Hi. The labs that run our customers' scanning electron microscopes keep complaining about hydrocarbon dirt: dark squares wherever the beam has stood. I want a small RF plasma cleaner that stays on a spare chamber port and lets oxygen radicals drift in while the beam is off. Room air is the only gas they all have. A clean takes up to 10 minutes, with at least 15 W of RF at 13.56 MHz, in rooms of 5 to 35 °C. The pumps accept 20 sccm of air at most, with no burst at the start, and the air must shut off if power fails. Leakage has to stay under 1e-8 mbar l/s, and no metal or grease may get into the chamber.

It hangs from a horizontal KF40 port, so allow for knocks of three times its weight. Keep it under 3 kg and within 260 mm long, 120 wide and 215 high, with its blank cap and our own cables' plugs fitted, but without the microscope's plug. Off the microscope it must stand on a bench by itself. The microscope gives 24 V DC, 2.5 A at most, and an interlock loop, all through one 15-pin D connector. No finger may reach anything live or hot, and what a hand can touch stays under 65 °C. Whatever faces the plasma gets a yearly look, and that mustn't mean opening the electronics. Every chamber loads the RF a bit differently, so service has to retune it with the covers on.

We'll make about 300 a year. We have an ordinary instrument maker's shop with machining, sheet metal, welding and an electronics bench. Our suppliers do castings, forgings, mouldings, extrusions, printed parts, glass, ceramics, springs, plating, painting and circuit boards.

## Design

**What the port and the pumps allow**

The air flow comes first. A 0.04 mm orifice passes 0.00126 mm² × 200 m/s, or 15 cm³/min of free air. With a discharge factor of 0.8 that is 12 sccm, well under 20. This is 0.2 mbar l/s. An exit hole of 2.2 mm conducts about 0.5 l/s, so the source sits near 0.4 mbar while the chamber stays well pumped.

For knocks I expect 2.8 kg, so three times the weight is 82 N. I use 85 N. The electronics box is the heaviest part, at about 1 kg, and I estimate the centre of mass about 90 mm behind the sealing face.

The source lies on the port's axis with the electronics box behind it. The air valve with its stem and solenoid is about 93 mm tall. In line behind the source it would bring the length to about 320 mm. Laid sideways, it would reach 146 mm from the axis, and with half the box on the other side the width would be 188 mm. Upright over the source it gives 191 mm of height, which fits.

A spring of 4.3 N shuts the valve, and the atmosphere on the 3.5 mm seat adds 1 N. The bought solenoid pulls 11 N across the open gap, so it opens surely, and loss of power closes it. The orifice sits behind the seat, not before it. The air trapped in the closed valve is therefore metered too, and there is no burst.

**Holding a glass tube without loading it**

Electrodes inside the plasma would shed metal, so the coil goes outside a quartz tube of 31 × 26 × 48 mm. Quartz also lets a light guide see whether the plasma has struck. Both tube ends are ground to 30 mm and sit in FKM O-rings 30 × 2.5, squeezed 22% in 33.9 mm grooves. Hard-anodised aluminium liners reach 8 mm into the ends, past the seals, and keep the glow off rubber and steel.

The tube could also carry the outlet flange, but it has 0.2 mm of radial play in each socket. Under the weight it would tilt until glass touched metal. Instead, three M5 rods of A4-80 steel on a 28 mm radius tie the flange to an aluminium block, with spacers between. The tube floats with 0.5 mm at each end.

Dry nuts at 4 N m give 4 N m / (0.2 × 5 mm) = 4 kN a rod. That is 282 MPa of tension, and 364 MPa with the twist, against a yield of 600. An 85 N knock on the box's rear end acts 195 mm behind the flange's collar, which makes 16.6 N m, or 16.6 / (1.5 × 0.028) = 395 N on the worst rod. The joint stays shut.

The spacers are aluminium because they also carry heat. Three of 49 mm² over 55.5 mm conduct 0.44 W/K; stainless ones would manage a tenth of that.

The block is 72 × 90 × 16 mm. In stainless it would weigh about 0.5 kg more and break the 3 kg limit. It reaches down to the box's floor level. If only the box touched the bench, support would start 91 mm behind the sealing face and the unit could tip forward. The block alone would bring it to 75 mm, about 14 mm ahead of the centre of mass, and 2 N at the valve's top would still tip the unit. So a foot of 10 mm plate is screwed to each side of the block. The feet carry the support forward to 18 mm and out to 46 mm from the axis. They end behind the clamp, and the guard slides out between them.

**Getting RF in and heat out**

The coil has 7.5 turns of 1.6 mm silvered copper and about 1.4 µH, or 119 ohms at 13.56 MHz. At 20 W into a plasma of some 2 ohms it carries 3.2 A and 380 V. Striking may take close to 1 kV peak. The live end therefore stands 3.7 mm from the rear cap, and PTFE bushes take the leads through the block.

Two air trimmers match the coil to 50 ohms. Insulating rods run from them to holes in the rear wall, so a trimming tool works with the cover on. That matters because a switch behind the cover opens the interlock loop when the cover comes off.

The generator takes 17 V × 1.4 A = 24 W and loses about 5 W in its transistor. A copper plate spreads this into the aluminium floor, which leads it to the block. The whole unit draws 1.6 A in normal use and about 2 A in the hardest attempt to strike, with the solenoid counted at its full current.

A perforated guard of 70 mm diameter covers the source. Its holes are 2.5 mm, so air passes and fingers do not. It slides on from the front, with a slot for the gas port.

**Making and assembling 300 a year**

This volume suits pieces cut from bar, plate and sheet, without tools of their own:

- **Vacuum pieces** are turned 304L, passivated. The gas port is butt-welded to the rear cap, whose seal socket is finished only afterwards because the weld lies right over it. The valve body and the liners are turned aluminium.
- **Block and feet:** milled 6061, left bare for heat and earth.
- **Tube and light guide:** cut from drawn quartz, with ground ends.
- **Guard and box:** laser-cut sheet, powder coated, with the contact faces masked. The cover is a U 121 mm deep, which our brake cannot close, so it is two angles welded together.
- **Bought:** clamps, centring rings, solenoid, filter, orifice, trimmers, connectors and fasteners.

The rear cap goes on the block first, then the bushes, coil, rods, spacers, tube and outlet flange. The three nuts close the source, which is leak-tested before anything hides it. Feet, light guide, guard, chassis, floor, generator, match board and control board follow, then the cover and the valve. The blank cap goes on last.

For the yearly look, the valve comes off by one clamp and one plug. It has to, because the guard's ears would pass only 0.1 mm under that clamp. Then five guard screws and three nuts free the tube toward the front.

**Against the brief**

- **Size:** met, against 260 × 120 × 215 mm. It is 228 mm long over clamp and jack screws, 112 wide over the foot screws and the valve cable's plug, and 191 high.
- **Mass under 3 kg:** about 2.8 kg by estimate, which leaves 0.2 kg for larger trimmers; to be weighed.
- **KF40 port:** met, with the standard 55 mm flange.
- **Knocks:** the rods hold. With the knock at the box's rear end, the clamped KF40 joint sees 85 N × 214 mm = 18 N m and is to be tested for leaks under it.
- **Standing on a bench:** met by estimate, with about 70 mm between the centre of mass and the feet's front edge. At the valve's top, 27.5 N × 70 / 191 = 10 N forward or 27.5 N × 46 / 191 = 6.6 N sideways tips it, so a firm push still can.
- **15 W of RF:** missed for now. About 19 W by 24 less 5 would be enough, but striking may ask more than the trimmers' 850 V peak. Trimmers rated well over 1 kV must replace them before release. Twice the gap between the vanes takes twice their area for the same capacitance, so their size has to be worked out, and room for it found in the box with a new layout of the match board. Power, striking and the transistor's gate voltage are then to be tested.
- **10 minutes, 5 to 35 °C:** to be tested. The controller is to allow 17 kJ before a pause, or 14 minutes at 20 W, so back-to-back cleans will wait.
- **24 V, 2.5 A, D connector and interlock:** met by calculation, at 2 A. The generator is held to 20.5 V × 1.8 A = 37 W, or 1.5 A from the supply, and the solenoid takes 0.3 A. That leaves 0.7 A for the converter's losses and the controller.
- **Air under 20 sccm:** 12 by calculation; to be tested. No burst and shut without power: met by the layout.
- **Leakage, and no metal or grease in the chamber:** to be tested. No grease is used on the vacuum side.
- **Fingers:** met. The largest opening, behind the gas port, passes about 11.5 mm against a 12 mm test finger, and leads to the earthed rear cap.
- **Under 65 °C to the touch:** I estimate 59 °C at the outlet flange in the hardest use; to be tested. The solenoid is the weak spot. Its full 7 W over 10 minutes would be 4.2 kJ, which would warm its 0.37 kg by up to 25 K, to 60 °C in a room at 35. Cleans back to back could then take it past the limit. So the control board lowers the current to 60% one second after the valve has opened, which leaves 0.6² × 7 = 2.5 W. Solenoid and valve body have some 100 cm² and shed about 0.1 W/K, so even without a pause they settle 25 K over the room, at 60 °C. The pull on the closed gap drops from 24 N to about 0.6² × 24 = 8.6 N. The spring pushes with 4.3 N when shut and somewhat more when open; that the valve stays open when warm is to be tested.
- **Service with the electronics closed:** met, at the price of removing the valve. A new tube needs retuning.
- **Retuning with covers on:** met for access; the tuning range is to be tested.

One change needed before release is not yet in the model: it still has the 850 V trimmers.

design.py (build123d, millimetres) builds the pieces and their assembly, and ends with product, the parts list, where each made piece names the folder of its shop programs. Its other words: bodies: what moves as one, the first standing still; joins: how the copies of a body hold; joints: a tree, each at 0 in the pose drawn; after: joints that move first; holds_by: the pair that keeps a setting, or hand, or load; lifted: off the floor for this move; flexible: thin and springy; stops: copies that meet at the end of a range; springs: their two ends; cables: drawn only; order: each copy with the way it comes from, and how far; show: about six seconds of the product at work; comes_out: pulls right out; along: threaded on before the wire is fixed; flexes: a piece that bends as the hinge; yearly: how many are made in a year; spec: the ratings, loads, sizes and flows of such a product; turn: leaves its place by turning; drives: what moves each axis; tools: tool points with their payload; harnesses: wires and cables with their ends, holds and runs, cut to length. Part 1 of 3:

FILE: design.py
"""Downstream RF plasma cleaner for the chamber of an electron microscope: source, guard, air valve and electronics box."""

from math import asin, atan2, cos, degrees, hypot, pi, radians, sin, tan

from build123d import *


# ---- Main sizes: y = 0 is the outlet's sealing face
AXIS_Z = 45  # source axis over the box's floor
PORT_Y = 55  # gas port and valve axis
GAS_JOINT_Z = AXIS_Z + 51  # middle of the KF16 centring ring
BLOCK_Y = 75  # front of the mounting block
BLOCK_W, BLOCK_H, BLOCK_T = 72, 2 * AXIS_Z, 16
BOX_Y, BOX_END_Y = BLOCK_Y + BLOCK_T, 214
BOX_W, BOX_H = 83, AXIS_Z + 40
EDGE, FINE_EDGE = 0.4, 0.2  # broken edges of machined pieces

# ---- Fasteners
M3_CLEAR, M4_CLEAR, M5_CLEAR, BOARD_HOLE = 3.4, 4.5, 5.3, 3.2
PITCH = {3: 0.5, 3.5: 0.6, 4: 0.7, 5: 0.8, 6: 1, 10: 0.75}
TAP_ROOM = 3  # pitches of drilled hole under a blind thread
SOURCE_THREAD, CHASSIS_THREAD, M3_THREAD = 8, 10, 7  # tapped depths
WASHER_T = {3: 0.5, 4: 0.8}  # ISO 7089
LOCK_WASHER_D, LOCK_WASHER_T = 5.6, 1  # DIN 7980 M3
SAFETY_WASHER_D, SAFETY_WASHER_T = 9, 0.6  # M5, ribbed
ISO_NUT_H, DIN_NUT_H = 4.7, 4  # M5, ISO 4032 and DIN 934
SET_SCREW_L = 4  # ISO 4026 M3
CLINCH_HOLE = 4.2
STUD_HOLE, STUD_L = 3, 10
STANDOFF_AF, STANDOFF_STUD = 5.5, 6

# ---- KF flanges and centring rings, ISO 2861
KF40_D, KF40_NECK = 55, 44.5
KF40_RECESS, KF40_LIP = 41.2, 41
KF16_D, KF16_NECK = 30, 19.5
KF16_RECESS, KF16_LIP = 17.2, 17
KF_RIM, KF_TAPER, KF_RECESS_DEEP = 3, 15, 2.5
KF_BLEND = 0.8  # from the flange's back into its neck
KF_WEB, KF_RING_H = 3.9, 8
KF_SEAL_W = 5.6  # a cord of 5, squeezed
BLANK_FLAT_D = 40

# ---- Pressed KF clamps: lug face, bolt axis and lug end from the middle; blend: radius from jaw to lug; length: of the bolt; tapped: a thread in the lug in place of a nut
LARGE_CLAMP = dict(flange=KF40_D, lug=21.5, bolt=31.3, end=38, blend=12, length=55, tapped=False)
SMALL_CLAMP = dict(flange=KF16_D, lug=12.5, bolt=20.3, end=27.3, blend=4, length=35, tapped=True)
CLAMP_WALL, CLAMP_DEEP = 1.5, 6.2
CLAMP_RISE = 2.8  # crest over the flange's rim
CLAMP_TAIL, CLAMP_TAPER = 150, 10  # angle at which a jaw ends; length over which its walls run out
BAND_T, BAND_W, BAND_LAP = 0.6, 8, 6
LUG_CORNER, LUG_SLOT = 4, 7  # slot: the oblong hole over the nut
LUG_COLLAR = 3.5
BOLT_HEAD_D, BOLT_HEAD_H, BOLT_HOLE = 10, 2.4, 5.4  # M5, cup head, square neck
BOLT_RIM, BOLT_RIM_BLEND = 0.6, 0.5
LARGE_CLAMP_TURN = 6
NUT_SLACK, BOLT_OUT, JAW_SWING = 4.2, 84, 14  # opening the large clamp
CLAMP_OFF, CAP_OFF = 75, 40

# ---- Plasma source
TUBE_STOCK, TUBE_BORE = 31, 26  # drawn quartz
TUBE_Y, TUBE_L = 7, 48
TUBE_D, TUBE_GROUND = 30, 12.5  # both ends are ground to within 0.05, and polished
TUBE_LEAD, TUBE_LEAD_L = 0.7, 2  # lead-in at 20 degrees for the O-rings
TUBE_END = [(TUBE_D / 2 - TUBE_LEAD, 0), (TUBE_D / 2, TUBE_LEAD_L), (TUBE_D / 2, TUBE_GROUND), (TUBE_STOCK / 2, TUBE_GROUND + TUBE_STOCK - TUBE_D)]
SOCKET_D, TUBE_PLAY = 30.4, 0.5  # the tube floats in its O-rings, with this play at each end
TUBE_CORD, GROOVE_D = 2.5, 33.9  # 22% squeeze
GROOVE_W, GROOVE_LAND = 3.3, 2.5  # land: from the socket's floor
FRONT_FLOOR, REAR_FLOOR = TUBE_Y - TUBE_PLAY, TUBE_Y + TUBE_L + TUBE_PLAY
LINER_D, LINER_L = TUBE_BORE - 1, 8.5  # a liner fills each end of the tube, and keeps the glow from the steel and the seals
LINER_THREAD, LINER_STUB = 10, FRONT_FLOOR - KF_RECESS_DEEP  # M10 x 0.75
LINER_RELIEF, LINER_NECK, LINER_CORE = 1.3, 8.8, 9.3  # core: its tap drill
LINER_PINS, LINER_PIN_D, LINER_PIN_DEEP = 16, 2.5, 2.5  # for a pin spanner
APERTURE, APERTURE_L, LINER_BORE = 2.2, 1, 6  # at 12 sccm it holds 0.4 mbar in the tube over a pumped chamber
COLLAR_D, COLLAR_Y, COLLAR_END_Y = 66, 15.5, 19.5  # on the outlet flange
DISH_Y, DISH_D, DISH_RIM_D = 14.5, 38, 45  # the collar is dished away from the coil
CAP_D, CAP_Y = 46, 44  # rear cap
CAP_THREAD, CAP_ROOM = 5.5, 8.5  # depths behind the socket's floor
CAP_SCREW_R = 18
CAP_L, CAP_FLOOR = BLOCK_Y - CAP_Y, REAR_FLOOR - CAP_Y
PILOT_D, PILOT_L, PILOT_DEEP = 20, 2, 2.5
PORT_FLAT, LIP_FLOOR, LIP_TOP = 18.5, 19, 20.5  # heights over the axis: the gas port is butt-welded to a lip on the cap's flat
LIP_BORE, LIP_L = KF16_NECK - 2, 4  # both sides of the weld have a wall of 1
PORT_BORE, GAS_HOLE, GAS_HOLE_Y = 16, 2.5, 62.2
PORT_L = GAS_JOINT_Z - KF_WEB / 2 - AXIS_Z - LIP_TOP
ROD_D, ROD_L, ROD_OUT = 5, 80, 64.8  # the machine hangs on three steel tie rods; out: how far they stand out of the block
ROD_R, ROD_FIRST = 28, 30  # their circle, and the first one's angle
SPACER_D, SPACER_L = 9.525, BLOCK_Y - COLLAR_END_Y  # bar 3/8 inch: the spacers on the rods lead the flange's heat to the block
SPACER_SEAT, SPACER_SEAT_DEEP = 7, 2  # pilots in block and flange keep the tube's two sockets in line
SPACER_PILOT_D, SPACER_PILOT_L = SPACER_SEAT - 0.04, 1.6
SINK_D, SINK_DEEP = 8, 6  # counterbores for the cap's screws
PROBE_UP, PROBE_L, PROBE_STUD = 30, 5, 6  # a screw-in thermistor reads the block
FOOT_Y, FOOT_T, FOOT_H, FOOT_TIP_H = 17, 10, 24, 8  # a foot on each side of the block keeps the machine from tipping; it ends behind the clamp
FOOT_L, FOOT_CORNER = BOX_Y - 1 - FOOT_Y, 1
FOOT_SCREW_Y, FOOT_SCREWS = 82.5, (5, 18)  # screws: their heights

# ---- RF coil: 1.4 uH between the flanges, with its leads
COIL_WIRE, COIL_R = 1.6, 16.75
COIL_PITCH, COIL_TURNS, COIL_MIDDLE_Y = 2.4, 7.5, 30.5
COIL_Y = COIL_MIDDLE_Y - COIL_PITCH * COIL_TURNS / 2
LEAD_DROP, LEAD_BEND = 22, 5
LEADS = [(side * COIL_R, -LEAD_DROP) for side in (-1, 1)]
COMB_L, COMB_H, COMB_T = 21, 5, 3  # it keeps the pitch, and so the tuning
COMB_SLOT, COMB_TOOTH = COIL_WIRE + 0.05, 0.8  # tooth: from the wire's middle to the tip
COMB_SEATS = [((k - int(COIL_TURNS) / 2) * COIL_PITCH, COMB_TOOTH - COMB_H / 2) for k in range(int(COIL_TURNS) + 1)]
BUSH_D, BUSH_BORE, BUSH_PROUD = 7, 2, 4
BUSH_COLLAR_D, BUSH_COLLAR_T = 10, 2
SLEEVE_D, SLEEVE_L, SLEEVE_GRIP = COIL_WIRE + 1, 26, 0.015

# ---- Guard
GUARD_D, GUARD_Y, GUARD_T = 70, 9, 0.91
GUARD_MOUTH, GUARD_SEAM = 59, 0.2
SHELL_Y = GUARD_Y + GUARD_T
SHELL_L = BLOCK_Y - GUARD_T - SHELL_Y
GUARD_SLOT, SLOT_Y = 24, PORT_Y + 1.5  # the gas port's slot, and the middle of its round end
VENT_D = 2.5
VENT_Y, VENT_ROW, VENT_ROWS = 16.2, 4.5, 12
VENT_COUNT, VENT_FIRST = 43, 6.1  # in a row; degrees from the seam to the first
VENT_STEP = (360 - 2 * VENT_FIRST) / (VENT_COUNT - 1)
SLOT_MARGIN, SCREW_MARGIN = 3, 5  # left plain
EAR_IN, EAR_LOW, EAR_TOP, EAR_CORNER = 10.5, 11.5, 43.5, 3
EAR_SCREW_X, EAR_SCREW_Z, EAR_SLOT = 14.5, 36.5, 7
EARTH_Y, EARTH_DROP = 58.5, 4  # the earth screw; drop: degrees under the level of the axis
EARTH_POST_L, EARTH_SEAT, SPOT_FACE = 12, 22, 10

# ---- Valve: heights from the top of its body
VALVE_Z = AXIS_Z + 96.5
VALVE_D, VALVE_H = 40, 20
STEM_FACE = GAS_JOINT_Z + KF_WEB / 2 - VALVE_Z
STEM_BORE, STEM_END = 12, 24  # the restrictor is screwed into its end, close behind the seat
SEAT_BORE, SEAT_DEEP = 2, 9
SEAT_D, GUTTER_W, GUTTER_DEEP = 3.5, 3.3, 1.5  # the seat stands in a gutter, where dirt falls clear of it
INLET_DEEP, INLET_FACE, INLET_HOLE = 7, 19, 2
INLET_TURN = 25  # degrees from the rear to the right, so that the filter unscrews past the plug
INSERT_D, INSERT_THREAD, INSERT_FLOOR = 6, 9.4, 11  # filter and restrictor are inserts M6, in ports that are alike
INSERT_CORD, INSERT_SEAL_D, INSERT_SEAL_DEEP = 1, 4.1, 0.75  # 25% squeeze
INSERT_NOSE_D, INSERT_NOSE_L = 4.8, 3.2
INSERT_L = INSERT_FLOOR + 0.5  # each seats on its nose, and the filter's head stays clear
RESTRICTOR_KEY, RESTRICTOR_VENT = 3, 0.8
CHAMBER_D = 12  # it centres the solenoid's spigot
VALVE_CORD, GUIDE_SEAL_D, GUIDE_SEAL_DEEP = 1.5, 16, 1.15  # 23% squeeze

# ---- Solenoid: a bought operator, with its armature and its four screws
HOUSING_W, HOUSING_H, HOUSING_CORNER = 34, 45.7, 1
HOUSING_FOOT, HOUSING_TAPER = 30.5, 7.5  # its two sides run in toward the valve body
LID_W, LID_T = 33.4, 1
TOP_T, TOP_ARM_W = 3, 15
TOP_CORNER, TOP_EDGE = 1.5, 1
TOP_SCREWS, TOP_SCREW_D = (24.6, 22.6), 3.5
TOP_SCREW_L, TOP_THREAD, TOP_HOLE = 55, 10, 3.9
GUIDE_BORE, GUIDE_D, GUIDE_SPIGOT_L = 10, 11.6, 3
GUIDE_FLANGE_D, GUIDE_FLANGE_T = 17.4, 1.5
CORE_FACE, STROKE = 28, 1
DISC_D, DISC_T, DISC_PROUD, DISC_SQUEEZE = 6, 2, 0.5, 0.25  # the seat disc is vulcanised into the plunger's nose
NOSE_D, NOSE_L, NOSE_Z = 8, 4, DISC_PROUD - DISC_SQUEEZE - SEAT_DEEP
PLUNGER_D, PLUNGER_L = GUIDE_BORE - 0.1, CORE_FACE - STROKE - NOSE_Z
AIR_SLOT_W, AIR_SLOT_DEEP = 2, 0.8
SPRING_D, SPRING_WIRE = 3.6, 0.5
SPRING_POCKET, SPRING_POCKET_D = 11, 3.9
SPRING_Z = CORE_FACE - STROKE - SPRING_POCKET
WARM_PULL, HOLDING_PULL = 11, 24  # newtons across the open gap, and on the core
LABEL_W, LABEL_H, LABEL_T = 24, 31.5, 0.2
LABEL_R, LABEL_Z = 2, 27.3
FORM_A_Z, FORM_A_W, FORM_A_T = 23, 28, 5
FORM_A_BLADES = 18  # EN 175301-803 form A
GASKET_T, PLUG_DEEP = 1.5, 27
PLUG_GLAND, CABLE_D = 18, 5

# ---- Box
SHEET_T, BEND_R = 1.21, 1.21
BEND_OUT = BEND_R + SHEET_T
CHASSIS_W, CHASSIS_L = BOX_W - 3, BOX_END_Y - BOX_Y - 1.5
CHASSIS_FLAT = CHASSIS_W / 2 - BEND_OUT
FRONT_WALL_H = BOX_H - BEND_OUT - 0.5  # the top's four corners keep their bend reliefs
SIDE_FLANGE, REAR_FLANGE, FRONT_FLANGE = 13, 9, 18.5
MITRE = SIDE_FLANGE - BEND_OUT
COVER_Y, COVER_BEND_R = 93, 0.8
COVER_BEND_OUT = COVER_BEND_R + SHEET_T
COVER_SEAM_X = 30  # the cover is too deep a U for the brake: two angles, butt-welded and dressed
TOP_POSTS = [(-31, 123), (31, 123), (-31, 183.5), (31, 206)]
SIDE_SCREW_IN, COVER_HOLE = 7, 3.6
SIDE_SCREWS = [(y, z) for y in (109, 198) for z in (BOX_H - SIDE_SCREW_IN, SIDE_SCREW_IN)]
CHASSIS_SCREWS = [(x, z) for x in (-24, 24) for z in (-32, 32)]  # from the axis
REAR_VENT_Z, REAR_VENT_PITCH, REAR_VENTS = 26, 5, (11, 4)
BOARD_T, BOARD_CORNER, LEG_PITCH = 1.6, 2, 2.54

# ---- Matching network
MATCH_W, MATCH_H, MATCH_POST_L = 70, 54, 12
MATCH_POSTS = [(x, z) for x in (-30, 30) for z in (-22, 22)]  # from the axis
MATCH_JACK = (0, -20)
MATCH_Y = BOX_Y + SHEET_T + MATCH_POST_L
COIL_END, COIL_HOLE = MATCH_Y + BOARD_T + 1.5 - COIL_Y, COIL_WIRE + 0.3  # the leads pass through the match board
TRIMMER_X, TRIMMER_W = 14, 24
TRIMMER_LIFT, TRIMMER_CHEEK = 2, 3
VANES, VANE_T, VANE_PITCH, VANE_R = 16, 0.4, 1.6, 10  # 100 pF
TRIMMER_ROOM = (VANES + 1) * VANE_PITCH
TRIMMER_H = TRIMMER_LIFT + 2 * TRIMMER_CHEEK + TRIMMER_ROOM
TRIMMER_LEGS = [(-9.5, -9.5), (9.5, -9.5), (0, 9.5)]  # stator, stator, rotor
TRIMMER_HOLE = 1.7
SHAFT_BORE, SHAFT_D, SHAFT_FLAT = 4, 3.94, 1.5  # flat: from the axis
SHAFT_END = TRIMMER_H + 12
COUPLING_D, COUPLING_L, COUPLING_SCREWS = 10, 14, 6
TUNING_D, TUNING_L, TUNING_HOLE = 5, 54, 7  # insulating rods to the rear wall
TUNING_SPIGOT = COUPLING_L / 2 - 0.5
TUNING_SLOT_W, TUNING_SLOT_DEEP, TUNING_INDEX_DEEP = 1.2, 1.5, 0.5
SHIELD_W, SHIELD_H, SHIELD_L = 58, 28, 39  # 3 from the stators
SHIELD_T, SHIELD_HOLE = 0.46, 8
SHIELD_TAB_W, SHIELD_TAB_L = 1.2, 3
SHIELD_TABS = [(side * (SHIELD_W - SHIELD_T) / 2, y) for side in (-1, 1) for y in (-3, 10)]

# ---- Generator
SPREADER_Y, SPREADER_L = 109, 98
SPREADER_W, SPREADER_T = 64, 4.76
SPREADER_TOP = SHEET_T + SPREADER_T
GENERATOR_Y, GENERATOR_L, GENERATOR_POST_L = 130, 80, 8
GENERATOR_POSTS = [(x, y) for x in (-27, 27) for y in (135, 202)]
GENERATOR_JACK = (-8.4, 64)  # on the board
GENERATOR_Z = SPREADER_TOP + GENERATOR_POST_L
TRANSISTOR_Y, CUT_OUT_X = 117.5, 15.5  # the thermal cut-out lies beside the transistor
TO220_TAB, TO220_REACH, TO220_HOLE = 1.3, 16.5, 1.1  # reach: from the screw to the legs
TO220_LEGS_Y = TRANSISTOR_Y + TO220_REACH - GENERATOR_Y
SWITCH_L, SWITCH_H, SWITCH_T = 19.8, 10.2, 6.4
SWITCH_BELOW, SWITCH_PRESSED = 2.9, 10  # from its mounting holes to its foot, and to the rear wall; it has closed by 11.1 and bottoms at 8.8
SWITCH_X, SWITCH_Y = 9, BOX_END_Y - SHEET_T - SWITCH_PRESSED
SWITCH_PINS = [(x, -5.4) for x in (8, -0.8, -8)]  # common, normally open, normally closed
SWITCH_HOLE = 1.3
LEVER_L, LEVER_W, LEVER_T, LEVER_CURL = 40, 3.6, 0.3, 1.5
LEVER_HINGE, LEVER_SPARE = (8.6, 7.6), 1.8  # spare: degrees of overtravel left with the cover on
SMA_D, SMA_PITCH, SMA_H, SMA_LEGS = 6.35, 0.706, 9.5, 5.08  # IEC 61169-15, 1/4-36 UNS
SMA_REACH, SMA_PLUG_L, SMA_TURN, SMA_ARM = 4.5, 15, 8.5, 11
COAX_D = 2.5

# ---- Controller and connectors
CONTROL_W, CONTROL_Y, CONTROL_POST_L = 72, 118, 10
CONTROL_Z = BOX_H - SHEET_T - CONTROL_POST_L  # its solder side; the parts hang below
DSUB_W, DSUB_H, DSUB_JACKS = 39.2, 12.5, 33.3  # IEC 60807-3, 15 pins
DSUB_FLANGE_T, DSUB_POSTS, DSUB_WINDOW = 0.4, 9.12, (28, 11, 3)
DSUB_PINS = [((k - (count - 1) / 2) * 2.77, row) for count, row in ((8, 1.42), (7, -1.42)) for k in range(count)]
DSUB_X, DSUB_Z = 4, CONTROL_Z - BOARD_T - DSUB_H / 2
CONTROL_END_Y = BOX_END_Y - SHEET_T - DSUB_FLANGE_T
CONTROL_L = CONTROL_END_Y - CONTROL_Y
JACK_D, JACK_PITCH, JACK_L = 2.84, 0.635, 5  # 4-40 UNC
LAMPS = {"Power lamp": "green", "Plasma lamp": "yellow", "Fault lamp": "red"}
LAMP_W, LAMP_DEEP, LAMP_LEGS, LAMP_HOLE = 4.6, 6.4, 5, 3.6
LAMPS_X, LAMP_Z = (-20.5, -26, -31.5), CONTROL_Z - BOARD_T - LAMP_W / 2
LIGHT_D, LIGHT_HOLE, LIGHT_NOTCH = 3, 5.1, 6  # a quartz rod leads the plasma's glow to the control board
LIGHT_X, LIGHT_UP = 13, LAMP_Z - AXIS_Z
LIGHT_Y, LIGHT_L = 40.5, 73.5  # its tip looks between the coil and the rear cap
FERRULE_D, FERRULE_BORE, FERRULE_L = 5, LIGHT_D + 0.1, LIGHT_Y + LIGHT_L - BLOCK_Y  # the rod is glued in flush with its rear end
KEY_D, KEY_T, KEY_FLAT = 9, 2, 3  # the ferrule's collar; its flat looks away from the tube
KEY_SEAT_D, KEY_SEAT_CORNER, KEY_PLAY = 11.2, 1.7, 0.05
KEY_TURN = degrees(atan2(LIGHT_UP, -LIGHT_X))
M8_Y, M8_Z, M8_HOLE = 197, 31, 10.2  # the valve's socket
M8_FACE, M8_TAIL, M8_CUP = 3, 12, 3
M8_REACH, M8_TURN, M8_ARM = 6.5, 19, 24  # its elbow plug
M8_PINS = [(1.47, 0.85), (-1.47, 0.85), (0, -1.7)]  # IEC 61076-2-104
TIE_Y, TIE_Z = 165, 35  # a cable tie keeps the pull of the valve lead off the solder cups
TIE_MOUNT_W, TIE_MOUNT_H = 12.5, 3.3
FRONT_HOLES = [(CHASSIS_SCREWS, M4_CLEAR), ([*MATCH_POSTS, (0, PROBE_UP)], M3_CLEAR), (LEADS, BUSH_D + 0.5), ([(LIGHT_X, LIGHT_UP)], LIGHT_NOTCH)]

# ---- Circuits
SUPPLY_VOLTS, VALVE_AMPS = 24, 0.29
STAGE_VOLTS, STAGE_AMPS = 17, 1.4  # the RF stage at 20 W
LOOM_AMPS, RF_AMPS, SIGNAL_AMPS = 1.7, 0.75, 0.01  # at full power
VALVE_NETS = ["VALVE_24V", "VALVE"]  # the fused supply behind the interlock, and the switched return
PROBE_NETS = ["SOURCE_TEMP", "GND"]
GENERATOR_NETS = ["VRF", "GND", "RF_OFF", "TEMP", "GND", "FWD", "REFL", "LOOP_BACK", "RELAY"]
GENERATOR_WIRES = ["AWG22 red", "AWG22 black", "AWG26 white", "AWG26 yellow", "AWG22 black", "AWG26 orange", "AWG26 violet", "AWG26 grey", "AWG26 blue"]

UP = (Align.CENTER, Align.CENTER, Align.MIN)
DOWN = (Align.CENTER, Align.CENTER, Align.MAX)


# ---- Helpers
def polar(r, angle):
    return r * cos(radians(angle)), r * sin(radians(angle))


def half_section(*points):
    """The outline of a turned piece: corners (r, z), or (r, z, radius) where they are rounded."""
    with BuildSketch(Plane.XZ) as section:
        with BuildLine():
            Polyline(*[point[:2] for point in points], close=True)
        make_face()
        for r, z, *radius in points:
            if any(radius):
                fillet(section.vertices().sort_by_distance((r, z))[0], *radius)
    return section.sketch


def kf_back(flange, d):
    """How thick a KF flange is at diameter d."""
    return KF_RIM + (flange - d) / 2 * tan(radians(KF_TAPER))


def kf_outline(flange, recess, neck, blend=KF_BLEND):
    """A KF flange with its face on z = 0, from the floor of the recess round to the neck."""
    inside, outside = recess / 2, flange / 2
    return [(inside, KF_RECESS_DEEP), (inside, FINE_EDGE), (inside + FINE_EDGE, 0), (outside - FINE_EDGE, 0), (outside, FINE_EDGE),
            (outside, KF_RIM), (neck / 2, kf_back(flange, neck), blend)]


def tapped_hole(d, deep):
    """A blind thread from z = 0 downward, over its deeper tap drill."""
    r, drilled = (d - PITCH[d]) / 2, deep + TAP_ROOM * PITCH[d]
    with BuildPart() as hole:
        revolve(half_section((0, 0), (d / 2, 0), (d / 2, -deep), (r, -deep), (r, -drilled), (0, -drilled - 0.6 * r)), Axis.Z)
    return hole.part


def plain_ring(outside, bore, high):
    with BuildPart() as ring:
        with BuildSketch():
            Circle(outside / 2)
            Circle(bore / 2, mode=Mode.SUBTRACT)
        extrude(amount=high)
    return ring.part


def d_shape(wide, high, r):
    """The outline of a D connector, wide side toward +y, flanks at 10 degrees."""
    with BuildSketch() as shape:
        Trapezoid(wide, high, 80, rotation=180)
        fillet(shape.vertices(), r)
    return shape.sketch


RODS = [polar(ROD_R, ROD_FIRST + 120 * k) for k in range(3)]
CAP_SCREWS = [polar(CAP_SCREW_R, ROD_FIRST + 120 * k) for k in range(3)]
EAR_SCREWS = [(i * EAR_SCREW_X, k * EAR_SCREW_Z) for k in (1, -1) for i in (1, -1)]
HOUSING_SCREWS = [(i * TOP_SCREWS[0] / 2, k * TOP_SCREWS[1] / 2) for k in (-1, 1) for i in (-1, 1)]


# ---- Plasma source
def tube_socket(mouth, floor):
    """The outline of a socket for the quartz tube, from its lead-in past the O-ring groove to the liner's thread in its floor."""
    way, r = 1 if floor > mouth else -1, SOCKET_D / 2
    near, far = floor - way * (GROOVE_LAND + GROOVE_W), floor - way * GROOVE_LAND
    return [(r + 0.5, mouth), (r, mouth + way), (r, near), (GROOVE_D / 2, near), (GROOVE_D / 2, far), (r, far), (r, floor), (LINER_THREAD / 2, floor)]


def make_outlet_flange():
    r = COLLAR_D / 2
    with BuildPart() as flange:
        revolve(half_section(
            *kf_outline(KF40_D, KF40_RECESS, KF40_NECK),  # KF40
            (KF40_NECK / 2, COLLAR_Y, KF_BLEND), (r - EDGE, COLLAR_Y), (r, COLLAR_Y + EDGE), (r, COLLAR_END_Y - EDGE), (r - EDGE, COLLAR_END_Y),
            (DISH_RIM_D / 2, COLLAR_END_Y), (DISH_D / 2, DISH_Y), *tube_socket(DISH_Y, FRONT_FLOOR), (LINER_THREAD / 2, KF_RECESS_DEEP)), Axis.Z)
        with Locations(*[(x, y, COLLAR_END_Y) for x, y in RODS]):  # for the tie rods and their spacers' pilots
            CounterBoreHole(M5_CLEAR / 2, SPACER_SEAT / 2, SPACER_SEAT_DEEP, COLLAR_END_Y - COLLAR_Y)
    return flange.part


def make_rear_cap():
    r, end, pilot = CAP_D / 2, CAP_L + PILOT_L, PILOT_D / 2 - 0.05
    tapped, room, core = CAP_FLOOR + CAP_THREAD, CAP_FLOOR + CAP_ROOM, LINER_CORE / 2
    screw_hole, post_hole = tapped_hole(4, SOURCE_THREAD), tapped_hole(3, M3_THREAD)
    flat = Plane((0, PORT_FLAT, PORT_Y - CAP_Y), z_dir=(0, 1, 0))
    with BuildPart() as cap:
        revolve(half_section(
            *tube_socket(0, CAP_FLOOR), (LINER_THREAD / 2, tapped), (core, tapped), (core, room), (0, room),
            (0, end), (pilot - EDGE, end), (pilot, end - EDGE), (pilot, CAP_L),
            (r - EDGE, CAP_L), (r, CAP_L - EDGE), (r, EDGE), (r - EDGE, 0)), Axis.Z)
        split(bisect_by=flat, keep=Keep.BOTTOM)
        with BuildSketch(flat):  # weld lip of the gas port
            Circle(KF16_NECK / 2)
        extrude(amount=LIP_TOP - PORT_FLAT)
        with Locations(flat.offset(LIP_FLOOR - PORT_FLAT)):
            Cylinder(LIP_BORE / 2, r, align=UP, mode=Mode.SUBTRACT)
        with Locations(Plane((0, 0, GAS_HOLE_Y - CAP_Y), z_dir=(0, 1, 0))):  # the way in for the air
            Cylinder(GAS_HOLE / 2, r, align=UP, mode=Mode.SUBTRACT)
        with Locations(Plane((*polar(EARTH_SEAT, -EARTH_DROP), EARTH_Y - CAP_Y), z_dir=polar(1, -EARTH_DROP))):  # spot face and thread of the earth post
            Cylinder(SPOT_FACE / 2, r, align=UP, mode=Mode.SUBTRACT)
            add(post_hole, mode=Mode.SUBTRACT)
        with Locations(*[(x, y, CAP_L) for x, y in CAP_SCREWS]):
            add(screw_hole, mode=Mode.SUBTRACT)
    return cap.part


def make_end_liner():
    r, stub, neck, land = LINER_D / 2, LINER_THREAD / 2, LINER_NECK / 2, LINER_L - APERTURE_L
    with BuildPart() as liner:
        revolve(half_section(
            (LINER_BORE / 2, -LINER_STUB), (stub - EDGE, -LINER_STUB), (stub, EDGE - LINER_STUB), (stub, -LINER_RELIEF), (neck, -LINER_RELIEF), (neck, 0),
            (r - EDGE, 0), (r, EDGE), (r, LINER_L - EDGE), (r - EDGE, LINER_L),
            (APERTURE / 2, LINER_L), (APERTURE / 2, land), (LINER_BORE / 2, land - 0.3 * (LINER_BORE - APERTURE))), Axis.Z)
        with Locations((0, 0, LINER_L)):
            with GridLocations(0, LINER_PINS, 1, 2):
                Hole(LINER_PIN_D / 2, LINER_PIN_DEEP)
    return liner.part


def make_gas_port():
    r, lip = KF16_NECK / 2, PORT_L - LIP_L
    with BuildPart() as port:
        revolve(half_section(*kf_outline(KF16_D, KF16_RECESS, KF16_NECK),  # KF16
                             (r, PORT_L), (LIP_BORE / 2, PORT_L), (LIP_BORE / 2, lip), (PORT_BORE / 2, lip - (LIP_BORE - PORT_BORE)), (PORT_BORE / 2, KF_RECESS_DEEP)), Axis.Z)
    return port.part


def make_blank_cap():
    with BuildPart() as cap:
        revolve(half_section(*kf_outline(KF40_D, KF40_RECESS, BLANK_FLAT_D, blend=0),  # KF40
                             (0, kf_back(KF40_D, BLANK_FLAT_D)), (0, KF_RECESS_DEEP)), Axis.Z)
    return cap.part


def make_rod_spacer():
    r, pilot = SPACER_D / 2, SPACER_PILOT_D / 2
    end = [(M5_CLEAR / 2, -SPACER_PILOT_L), (pilot - FINE_EDGE, -SPACER_PILOT_L), (pilot, FINE_EDGE - SPACER_PILOT_L), (pilot, 0), (r - FINE_EDGE, 0), (r, FINE_EDGE)]
    with BuildPart() as spacer:
        revolve(half_section(*end, *[(x, SPACER_L - z) for x, z in reversed(end)]), Axis.Z)
    return spacer.part


def make_plasma_tube():
    end = [(TUBE_BORE / 2, 0), *TUBE_END]
    with BuildPart() as tube:
        revolve(half_section(*end, *[(r, TUBE_L - z) for r, z in reversed(end)]), Axis.Z)
    return tube.part


def make_rf_coil():
    slope = COIL_PITCH / (2 * pi * COIL_R)
    with BuildPart() as coil:
        with BuildLine() as path:
            turns = Helix(COIL_PITCH, COIL_PITCH * COIL_TURNS, COIL_R, mode=Mode.PRIVATE).edge()
            halves = round(2 * COIL_TURNS)
            add([turns.trim(k / halves, (k + 1) / halves) for k in range(halves)])
            for start, way in ((turns @ 0, -1), (turns @ 1, 1)):  # both ends drop, then run back to the match board
                square = start + Vector(0, -LEAD_BEND, 0)
                Spline(start, square, tangents=[(0, -1, way * slope), (0, -1, 0)])
                FilletPolyline(square, (start.X, -LEAD_DROP, start.Z), (start.X, -LEAD_DROP, COIL_END), radius=LEAD_BEND)
        with BuildSketch(Plane((COIL_R, -LEAD_DROP, COIL_END))):
            Circle(COIL_WIRE / 2)
        sweep(path=path.wire())
    return coil.part


def make_coil_comb():
    with BuildPart() as comb:
        with BuildSketch():
            RectangleRounded(COMB_L, COMB_H, EDGE)
            with Locations(*COMB_SEATS):  # a slot for each turn
                Circle(COMB_SLOT / 2, mode=Mode.SUBTRACT)
                Rectangle(COMB_SLOT, COMB_TOOTH, align=(Align.CENTER, Align.MAX), mode=Mode.SUBTRACT)
        extrude(amount=COMB_T)
    return comb.part


def make_lead_bush():
    r, collar, bore = BUSH_D / 2 - 0.05, BUSH_COLLAR_D / 2 - 0.1, BUSH_BORE / 2
    with BuildPart() as bush:
        revolve(half_section((bore, -BUSH_PROUD), (r - EDGE, -BUSH_PROUD), (r, EDGE - BUSH_PROUD), (r, BLOCK_T - BUSH_COLLAR_T),
                             (collar, BLOCK_T - BUSH_COLLAR_T), (collar, BLOCK_T), (r, BLOCK_T), (r, BLOCK_T + BUSH_PROUD - EDGE),
                             (r - EDGE, BLOCK_T + BUSH_PROUD), (bore, BLOCK_T + BUSH_PROUD)), Axis.Z)
    return bush.part


def make_lead_sleeve():
    return plain_ring(SLEEVE_D, COIL_WIRE - SLEEVE_GRIP, SLEEVE_L)


def make_light_guide():
    with BuildPart() as guide:
        Cylinder(LIGHT_D / 2, LIGHT_L, rotation=(0, 90, 0), align=UP)
        split(bisect_by=Plane((LIGHT_D / 2 - FINE_EDGE, 0, 0), z_dir=(1, 0, -1)))  # a mirror at 45 degrees takes in the light from below
    return guide.part


def make_guide_ferrule():
    r, bore, collar = FERRULE_D / 2, FERRULE_BORE / 2, KEY_D / 2
    with BuildPart() as ferrule:
        revolve(half_section((bore, 0), (r - EDGE, 0), (r, EDGE), (r, BLOCK_T - KEY_T), (collar, BLOCK_T - KEY_T), (collar, BLOCK_T - KEY_PLAY), (r, BLOCK_T - KEY_PLAY),
                             (r, FERRULE_L - EDGE), (r - EDGE, FERRULE_L), (bore, FERRULE_L)), Axis.Z)
        split(bisect_by=Plane.YZ.offset(KEY_FLAT), keep=Keep.BOTTOM)
    return ferrule.part


def key_seat():
    """The outline of the block's pocket for the ferrule's collar."""
    with BuildSketch(Location((-LIGHT_X, LIGHT_UP, BLOCK_T), (0, 0, KEY_TURN))) as seat:
        Circle(KEY_SEAT_D / 2)
        split(bisect_by=Plane.YZ.offset(KEY_FLAT + KEY_PLAY), keep=Keep.BOTTOM)
        fillet(seat.vertices().group_by(Axis.X)[-1], KEY_SEAT_CORNER)
    return seat.sketch


def make_mounting_block():
    m3_hole, m4_hole, seat = tapped_hole(3, M3_THREAD), tapped_hole(4, CHASSIS_THREAD), key_seat()
    with BuildPart() as block:
        with BuildSketch():
            RectangleRounded(BLOCK_W, BLOCK_H, EDGE)
        extrude(amount=BLOCK_T)
        chamfer(block.faces().filter_by(Axis.Z).edges(), FINE_EDGE)
        Cylinder(PILOT_D / 2, PILOT_DEEP, align=UP, mode=Mode.SUBTRACT)  # centres the rear cap
        chamfer(block.faces().sort_by(Axis.Z)[0].inner_wires().edges(), EDGE)
        with Locations((-LIGHT_X, LIGHT_UP, BLOCK_T)):
            Hole(LIGHT_HOLE / 2)
        extrude(seat, amount=-KEY_T, mode=Mode.SUBTRACT)
        with Locations(*[Location((x, y, 0), (180, 0, 0)) for x, y in RODS]):  # M5 through
            CounterBoreHole(ROD_D / 2, SPACER_SEAT / 2, SPACER_SEAT_DEEP)
        with Locations(*[(x, y, BLOCK_T) for x, y in CAP_SCREWS]):
            CounterBoreHole(M4_CLEAR / 2, SINK_D / 2, SINK_DEEP)
        with Locations(*[(x, y, BLOCK_T) for x, y in LEADS]):
            CounterBoreHole(BUSH_D / 2, BUSH_COLLAR_D / 2, BUSH_COLLAR_T)
        with Locations(*[(x, y, BLOCK_T) for x, y in CHASSIS_SCREWS]):
            add(m4_hole, mode=Mode.SUBTRACT)
        with Locations((0, PROBE_UP, BLOCK_T), *[(x, y, BLOCK_T) for x, y in MATCH_POSTS], *[Location((x, y, 0), (180, 0, 0)) for x, y in EAR_SCREWS]):
            add(m3_hole, mode=Mode.SUBTRACT)
        with Locations(*[Plane((way * BLOCK_W / 2, z - AXIS_Z, FOOT_SCREW_Y - BLOCK_Y), z_dir=(way, 0, 0)) for way in (-1, 1) for z in FOOT_SCREWS]):  # for the feet
            add(m3_hole, mode=Mode.SUBTRACT)
    return block.part


def make_side_foot():
    """A flat plate that fits either side of the block; its origin is the lower front corner."""
    with BuildPart() as foot:
        with BuildSketch() as outline:
            Polygon((0, 0), (FOOT_L, 0), (FOOT_L, FOOT_H), (BLOCK_Y - FOOT_Y, FOOT_H), (0, FOOT_TIP_H), align=None)
            fillet(outline.vertices(), FOOT_CORNER)
        extrude(amount=FOOT_T)
        chamfer(foot.faces().filter_by(Axis.Z).edges(), FINE_EDGE)
        with Locations(*[(FOOT_SCREW_Y - FOOT_Y, z, FOOT_T) for z in FOOT_SCREWS]):
            Hole(M3_CLEAR / 2)
    return foot.part


# ---- Guard
def vent_holes():
    """(degrees from the seam, y) of the guard's holes; plain margins stay round the slot and under the earth screw."""
    r, holes = GUARD_D / 2, []
    for row in range(VENT_ROWS):
        y, shifted = VENT_Y + row * VENT_ROW, 1 - row % 2
        for k in range(VENT_COUNT - shifted):
            angle = VENT_FIRST + (k + shifted / 2) * VENT_STEP
            from_slot = hypot(r * radians(min(angle, 360 - angle)), max(SLOT_Y - y, 0)) - GUARD_SLOT / 2
            if from_slot > SLOT_MARGIN and hypot(r * radians(angle - 90 - EARTH_DROP), y - EARTH_Y) > SCREW_MARGIN:
                holes.append((angle, y))
    return holes


def make_guard_shell():
    r = GUARD_D / 2

    def on_shell(angle, y):
        x_out, y_out = polar(1, 90 - angle)
        return Plane((r * x_out, r * y_out, y - SHELL_Y), x_dir=(0, 0, 1), z_dir=(x_out, y_out, 0))

    with BuildPart() as shell:
        with BuildSketch():
            Circle(r)
            Circle(r - GUARD_T, mode=Mode.SUBTRACT)
            with Locations((0, r)):
                Rectangle(GUARD_SEAM, 4 * GUARD_T, mode=Mode.SUBTRACT)
        extrude(amount=SHELL_L)
        with BuildSketch(on_shell(0, SLOT_Y)):  # open to the rear, so that the guard slides past the gas port
            SlotCenterPoint((SHELL_L / 2, 0), (0, 0), GUARD_SLOT)
        extrude(amount=-r / 4, mode=Mode.SUBTRACT)
        with Locations(on_shell(90 + EARTH_DROP, EARTH_Y)):
            Cylinder(M3_CLEAR / 2, 4 * GUARD_T, mode=Mode.SUBTRACT)
        with Locations(*[on_shell(angle, y) for angle, y in vent_holes()]):
            Cylinder(VENT_D / 2, 4 * GUARD_T, mode=Mode.SUBTRACT)
    return shell.part


def make_guard_rim():
    return plain_ring(GUARD_D, GUARD_MOUTH, GUARD_T)


def guard_corner(low):
    """A quarter of the plate behind the guard, from low above the axis upward, with its screw slot."""
    out, feet = BLOCK_W / 2, AXIS_Z - FOOT_H - 1  # from there on it is 1 narrower, and slides out between the feet
    with BuildSketch() as corner:
        Polygon((EAR_IN, low), (out, low), (out, feet - 1), (out - 1, feet), (out - 1, EAR_TOP - EAR_CORNER), (out - EAR_CORNER, EAR_TOP), (EAR_IN, EAR_TOP), align=None)
        Circle(GUARD_D / 2 - GUARD_T, mode=Mode.SUBTRACT)
        with Locations((EAR_SCREW_X + EAR_SLOT / 2, EAR_SCREW_Z)):
            SlotCenterToCenter(EAR_SLOT, M3_CLEAR, mode=Mode.SUBTRACT)
    return corner.sketch


def make_guard_ear():
    with BuildPart() as ear:
        extrude(guard_corner(EAR_LOW), amount=GUARD_T / 2, both=True)
    return ear.part


def make_guard_flange():
    with BuildPart() as flange:
        extrude(guard_corner(0), amount=GUARD_T / 2, both=True)
        mirror(about=Plane.XZ)
    return flange.part


# ---- Valve
def insert_port():
    """From z = 0 downward: the thread, the stop for the insert's nose, and the seat of its O-ring."""
    with BuildPart() as port:
        for d, deep in ((INSERT_D, INSERT_THREAD), (INSERT_D - PITCH[INSERT_D], INSERT_FLOOR), (INSERT_SEAL_D, INSERT_FLOOR + INSERT_SEAL_DEEP)):
            Cylinder(d / 2, deep, align=DOWN)
    return port.part


def make_valve_body():
    r, room = VALVE_D / 2, CHAMBER_D / 2
    screw_hole, port = tapped_hole(TOP_SCREW_D, TOP_THREAD), insert_port()
    with BuildPart() as body:
        revolve(half_section(
            *[(x, STEM_FACE + z, *blend) for x, z, *blend in kf_outline(KF16_D, KF16_RECESS, KF16_NECK)],  # KF16
            (KF16_NECK / 2, -VALVE_H, KF_BLEND), (r - EDGE, -VALVE_H), (r, EDGE - VALVE_H), (r, -EDGE), (r - EDGE, 0),
            (GUIDE_SEAL_D / 2, 0), (GUIDE_SEAL_D / 2, -GUIDE_SEAL_DEEP), (room, -GUIDE_SEAL_DEEP), (room, -SEAT_DEEP),
            (SEAT_BORE / 2, -SEAT_DEEP), (SEAT_BORE / 2, -STEM_END), (INSERT_D / 2, -STEM_END),
            (STEM_BORE / 2, -STEM_END - 0.3 * (STEM_BORE - INSERT_D)), (STEM_BORE / 2, STEM_FACE + KF_RECESS_DEEP)), Axis.Z)
        with Locations(Location((0, 0, -STEM_END), (180, 0, 0))):  # for the restrictor
            add(port, mode=Mode.SUBTRACT)
        with BuildSketch(Plane.XY.offset(-SEAT_DEEP)):
            Circle(SEAT_D / 2 + GUTTER_W)
            Circle(SEAT_D / 2, mode=Mode.SUBTRACT)
        extrude(amount=-GUTTER_DEEP, mode=Mode.SUBTRACT)
        with Locations(*HOUSING_SCREWS):
            add(screw_hole, mode=Mode.SUBTRACT)
        with Locations(Plane((0, 0, -INLET_DEEP), z_dir=polar(1, 90 - INLET_TURN)).offset(INLET_FACE)):  # air inlet: spot face, the filter's port, and the hole into the chamber
            Cylinder(SPOT_FACE / 2, r, align=UP, mode=Mode.SUBTRACT)
            add(port, mode=Mode.SUBTRACT)
            Cylinder(INLET_HOLE / 2, INLET_FACE, align=DOWN, mode=Mode.SUBTRACT)
    return body.part


def make_armature_tube():
    """The solenoid's gas-tight tube, closed by its core."""
    r, bore, spigot, flange = GUIDE_D / 2, GUIDE_BORE / 2, CHAMBER_D / 2 - 0.03, GUIDE_FLANGE_D / 2
    with BuildPart() as tube:
        revolve(half_section((bore, -GUIDE_SPIGOT_L), (spigot - 0.3, -GUIDE_SPIGOT_L), (spigot, 0.6 - GUIDE_SPIGOT_L), (spigot, 0), (flange, 0), (flange, GUIDE_FLANGE_T),
                             (r, GUIDE_FLANGE_T), (r, HOUSING_H), (0, HOUSING_H), (0, CORE_FACE), (bore, CORE_FACE)), Axis.Z)
    return tube.part


def make_plunger():
    r, nose, pocket = PLUNGER_D / 2, NOSE_D / 2, DISC_T - DISC_PROUD
    with BuildPart() as plunger:
        revolve(half_section((0, pocket), (DISC_D / 2, pocket), (DISC_D / 2, 0), (nose, 0), (nose, NOSE_L), (r, NOSE_L + r - nose), (r, PLUNGER_L), (0, PLUNGER_L)), Axis.Z)
        with Locations((0, 0, PLUNGER_L)):
            Hole(SPRING_POCKET_D / 2, SPRING_POCKET)
        with BuildSketch():  # two slots let the air past
            with PolarLocations(r, 2):
                Rectangle(2 * AIR_SLOT_DEEP, AIR_SLOT_W)
        extrude(amount=PLUNGER_L, mode=Mode.SUBTRACT)
    return plunger.part


def make_seat_disc():
    with BuildPart() as disc:
        Cylinder(DISC_D / 2, DISC_T, align=UP)
    return disc.part


def make_plunger_spring():
    return plain_ring(SPRING_D, SPRING_D - 2 * SPRING_WIRE, SPRING_POCKET + STROKE)


def make_solenoid_coil():
    """The moulded coil in its yoke, with the base for the plug at its rear."""
    side, foot, terminals = HOUSING_W / 2, HOUSING_FOOT / 2, make_coil_terminals()
    rear = Plane((0, side, FORM_A_Z), x_dir=(-1, 0, 0), z_dir=(0, 1, 0))
    with BuildPart() as coil:
        with BuildSketch(Plane.XZ):
            flank = [(foot, 0), (side, HOUSING_TAPER), (side, HOUSING_H)]
            Polygon(*flank, *[(-x, z) for x, z in reversed(flank)], align=None)
        extrude(amount=side, both=True)
        fillet(coil.edges().filter_by(Plane.XY, reverse=True), HOUSING_CORNER)
        with Locations(Rot(180, 0, 0)):
            CounterBoreHole(GUIDE_D / 2, GUIDE_FLANGE_D / 2, GUIDE_FLANGE_T)
        with Locations(*HOUSING_SCREWS):
            Hole(TOP_HOLE / 2)
        with BuildSketch(rear):
            RectangleRounded(FORM_A_W + 2, FORM_A_W + 2, 3)
            Circle(1.5, mode=Mode.SUBTRACT)
        extrude(amount=FORM_A_T)
        with Locations(rear):
            add(terminals, mode=Mode.SUBTRACT)
    return coil.part


def make_top_plate():
    with BuildPart() as plate:
        with BuildSketch():
            RectangleRounded(LID_W, LID_W, HOUSING_CORNER)
            with Locations(*HOUSING_SCREWS):
                Circle(TOP_HOLE / 2, mode=Mode.SUBTRACT)
        extrude(amount=LID_T)
        with BuildSketch(Plane.XY.offset(LID_T)) as cross:  # it stands between the screw heads
            Rectangle(LID_W, TOP_ARM_W)
            Rectangle(TOP_ARM_W, LID_W)
            fillet(cross.vertices().sort_by_distance((0, 0))[4:], TOP_CORNER)
            fillet(cross.vertices().sort_by_distance((0, 0))[:4], (min(TOP_SCREWS) - TOP_ARM_W) / 2)
        extrude(amount=TOP_T)
        fillet(plate.faces().sort_by(Axis.Z)[-1].edges(), TOP_EDGE)
    return plate.part


def make_rating_label():
    with BuildPart() as label:
        with BuildSketch():
            RectangleRounded(LABEL_W, LABEL_H, LABEL_R)
        extrude(amount=LABEL_T)
    return label.part


def insert_shank():
    """The outline of an insert, from the middle of its nose on z = 0 to the start of its thread."""
    r, nose = INSERT_D / 2, INSERT_NOSE_D / 2
    return [(0, 0), (nose, 0), (nose, INSERT_NOSE_L), (r, INSERT_NOSE_L + r - nose)]


def make_inlet_filter():
    with BuildPart() as screw:
        revolve(half_section(*insert_shank(), (INSERT_D / 2, INSERT_L), (0, INSERT_L)), Axis.Z)
        with BuildSketch(Plane.XY.offset(INSERT_L)):
            RegularPolygon(4, 6, major_radius=False)
        extrude(amount=4)
        with Locations((0, 0, INSERT_L)):
            Cylinder(3.4, 5.5, align=UP)
        fillet(screw.faces().sort_by(Axis.Z)[-1].edges(), 1)
        Hole(INLET_HOLE / 2)
    return screw.part

def make_restrictor():
    r = INSERT_D / 2
    with BuildPart() as screw:
        revolve(half_section(*insert_shank(), (r, INSERT_L - EDGE), (r - EDGE, INSERT_L), (0, INSERT_L)), Axis.Z)
        with BuildSketch(Plane.XY.offset(INSERT_L)):
            RegularPolygon(RESTRICTOR_KEY / 2, 6, major_radius=False)
        extrude(amount=-RESTRICTOR_KEY, mode=Mode.SUBTRACT)
        Hole(SEAT_BORE / 2)
        with Locations(Location((0, 0, INSERT_NOSE_L - RESTRICTOR_VENT), (90, 0, 0))):  # behind the jewel: it vents the thread
            Hole(RESTRICTOR_VENT / 2)
    return screw.part


def form_a_blades(play=0.0):
    """The section of the coil socket's three blades: two for the winding, and earth."""
    with BuildSketch() as blades:
        with PolarLocations(FORM_A_BLADES / 2, 3, angular_range=270):
            Rectangle(0.8 + play, 6 + play)
    return blades.sketch


def make_coil_terminals():
    with BuildPart() as terminals:
        extrude(form_a_blades(), amount=FORM_A_T + 11)
    return terminals.part


def make_plug_gasket():
    with BuildPart() as gasket:
        with BuildSketch():
            RectangleRounded(FORM_A_W, FORM_A_W, 3)
            Circle(M3_CLEAR / 2, mode=Mode.SUBTRACT)
        extrude(amount=GASKET_T)
        extrude(form_a_blades(0.4), amount=GASKET_T, mode=Mode.SUBTRACT)
    return gasket.part


def make_valve_plug():
    gland = Plane((0, -FORM_A_W / 2, PLUG_DEEP / 2), x_dir=(1, 0, 0), z_dir=(0, -1, 0))
    with BuildPart() as plug:
        with BuildSketch():
            RectangleRounded(FORM_A_W, FORM_A_W, 3)
        extrude(amount=PLUG_DEEP)
        fillet(plug.faces().sort_by(Axis.Z)[-1].edges(), 1.5)
        with BuildSketch(gland):
            Circle(8)
        extrude(amount=PLUG_GLAND)
        with BuildSketch(gland.offset(PLUG_GLAND - 7)):
            RegularPolygon(8.5, 6, major_radius=False)
        extrude(amount=6)
        with BuildSketch(gland.offset(PLUG_GLAND)):
            Circle(CABLE_D / 2)
        extrude(amount=-10, mode=Mode.SUBTRACT)
        extrude(form_a_blades(0.1), amount=11, mode=Mode.SUBTRACT)
        Hole(BOARD_HOLE / 2)
    return plug.part


# ---- Clamps and centring rings
def band_start(clamp):
    """The angle at which the spring band begins on a jaw."""
    return CLAMP_TAIL - degrees(BAND_LAP / (clamp["flange"] / 2 + CLAMP_RISE))


def make_clamp_band(clamp, over=0.0):
    root, start = clamp["flange"] / 2 + CLAMP_RISE - CLAMP_WALL, band_start(clamp)
    with BuildPart() as band:
        with BuildSketch(Plane.XZ.rotated((0, 0, start))):
            with Locations((root + BAND_T, 0)):
                Rectangle(BAND_T + over, BAND_W, align=(Align.MAX, Align.CENTER))
        revolve(axis=Axis.Z, revolution_arc=360 - 2 * start)
    return band.part


def jaw_pressing(clamp):
    """A channel with 15 degree flanks, curved round the flanges and turned out into a lug."""
    crest, lug, end, blend = clamp["flange"] / 2 + CLAMP_RISE, clamp["lug"], clamp["end"], clamp["blend"]
    turn = degrees(asin((lug + blend) / (crest + blend)))
    wall, lean = CLAMP_WALL / cos(radians(KF_TAPER)), tan(radians(KF_TAPER))
    run_out = CLAMP_TAIL - degrees(CLAMP_TAPER / crest)
    seat = make_clamp_band(clamp, over=1)

    def groove(deep):
        return KF_WEB / 2 + KF_RIM + (deep - CLAMP_RISE) * lean

    with BuildPart() as jaw:
        with BuildLine() as path:
            arc = CenterArc((0, 0), crest, turn, CLAMP_TAIL - turn)
            flat = Line((end, lug), (polar(crest + blend, turn)[0], lug))
            TangentArc(flat @ 1, arc @ 0, tangent=(-1, 0))
        with BuildSketch(Plane((end, lug, 0), x_dir=(0, 0, 1), z_dir=(1, 0, 0))) as section:
            side = [(groove(0) + wall, 0), (groove(CLAMP_DEEP) + wall, CLAMP_DEEP), (groove(CLAMP_DEEP), CLAMP_DEEP), (groove(CLAMP_WALL), CLAMP_WALL)]
            Polygon(*side, *[(-x, y) for x, y in reversed(side)], align=None)
            fillet(section.vertices().group_by(Axis.Y)[1], 0.4)
            fillet(section.vertices().group_by(Axis.Y)[0], 0.4 + CLAMP_WALL)
        sweep(path=path.wire())
        with BuildSketch() as trim:  # the walls run out toward the band, and are rounded at the lug's end
            with Locations((end, lug - CLAMP_DEEP)):
                Rectangle(2 * LUG_CORNER, 2 * LUG_CORNER)
            with Locations((end - LUG_CORNER, lug - CLAMP_DEEP + LUG_CORNER)):
                Circle(LUG_CORNER + 0.05, mode=Mode.SUBTRACT)
            Polygon(polar(crest - CLAMP_DEEP - 0.3, run_out), polar(crest - CLAMP_WALL - 0.4, CLAMP_TAIL + 0.5), polar(crest - CLAMP_DEEP - 2, CLAMP_TAIL + 0.5), align=None)
        extrude(amount=crest, both=True, mode=Mode.SUBTRACT)
        add(seat, mode=Mode.SUBTRACT)
    return jaw.part


def make_head_jaw(clamp):
    pressing = jaw_pressing(clamp)
    with BuildPart() as jaw:
        add(pressing)
        with Locations(Plane((clamp["bolt"], clamp["lug"], 0), x_dir=(1, 0, 0), z_dir=(0, 1, 0))):
            if clamp["tapped"]:
                Cylinder(BOLT_HOLE / 2, 3 * CLAMP_WALL, mode=Mode.SUBTRACT)
            else:  # square, for the bolt's neck
                Box(BOLT_HOLE, BOLT_HOLE, 3 * CLAMP_WALL, mode=Mode.SUBTRACT)
    return jaw.part


def make_nut_jaw(clamp):
    pressing = mirror(jaw_pressing(clamp), Plane.XZ)
    lug = Plane((clamp["bolt"], -clamp["lug"], 0), x_dir=(1, 0, 0), z_dir=(0, -1, 0))
    with BuildPart() as jaw:
        add(pressing)
        if clamp["tapped"]:  # a drawn collar takes the M5 thread
            with Locations(lug):
                Cylinder(3.75, LUG_COLLAR, align=UP)
                Cylinder(2.5, 2 * LUG_COLLAR, mode=Mode.SUBTRACT)
        else:
            with BuildSketch(lug):
                SlotOverall(LUG_SLOT, BOLT_HOLE)
            extrude(amount=1.5 * CLAMP_WALL, both=True, mode=Mode.SUBTRACT)
    return jaw.part


def make_clamp_bolt(length):
    r = BOLT_HEAD_D / 2
    with BuildPart() as bolt:
        with BuildSketch(Plane.XZ) as section:
            with BuildLine():
                Polyline((0, BOLT_HEAD_H), *shank(5, length), (r, 0), (r, BOLT_RIM))
                TangentArc((0, BOLT_HEAD_H), (r, BOLT_RIM), tangent=(1, 0))
            make_face()
            fillet(section.vertices().sort_by_distance((r, BOLT_RIM))[0], BOLT_RIM_BLEND)
        revolve(axis=Axis.Z)
        Box(5.1, 5.1, 2 * CLAMP_WALL, align=DOWN)
    return bolt.part


def make_hexagon_nut(high):  # M5
    with BuildPart() as nut:
        revolve(half_section((2.5, 0), (3.9, 0), (4.7, 0.5), (4.7, high - 0.5), (3.9, high), (2.5, high)), Axis.Z)
        with BuildSketch():
            RegularPolygon(4, 6, major_radius=False)
        extrude(amount=high, mode=Mode.INTERSECT)
    return nut.part


def make_centring_ring(lip):
    with BuildPart() as ring:
        Cylinder(lip / 2, KF_RING_H)
        Cylinder(lip / 2 + 0.5, KF_WEB)
        Hole(lip / 2 - 0.5)
    return ring.part


def make_centring_seal(lip):
    with BuildPart() as seal:
        with BuildSketch(Plane.XZ):
            with Locations((lip / 2 + 0.5 + KF_SEAL_W / 2, 0)):
                RectangleRounded(KF_SEAL_W, KF_WEB, 0.4 * KF_WEB)
        revolve(axis=Axis.Z)
    return seal.part


# ---- Box
def folded(*points, thick=SHEET_T, inside=BEND_R):
    """The section of a folded sheet along its middle line."""
    with BuildSketch() as section:
        with BuildLine():
            FilletPolyline(*points, radius=inside + thick / 2)
        trace(line_width=thick)
    return section.sketch
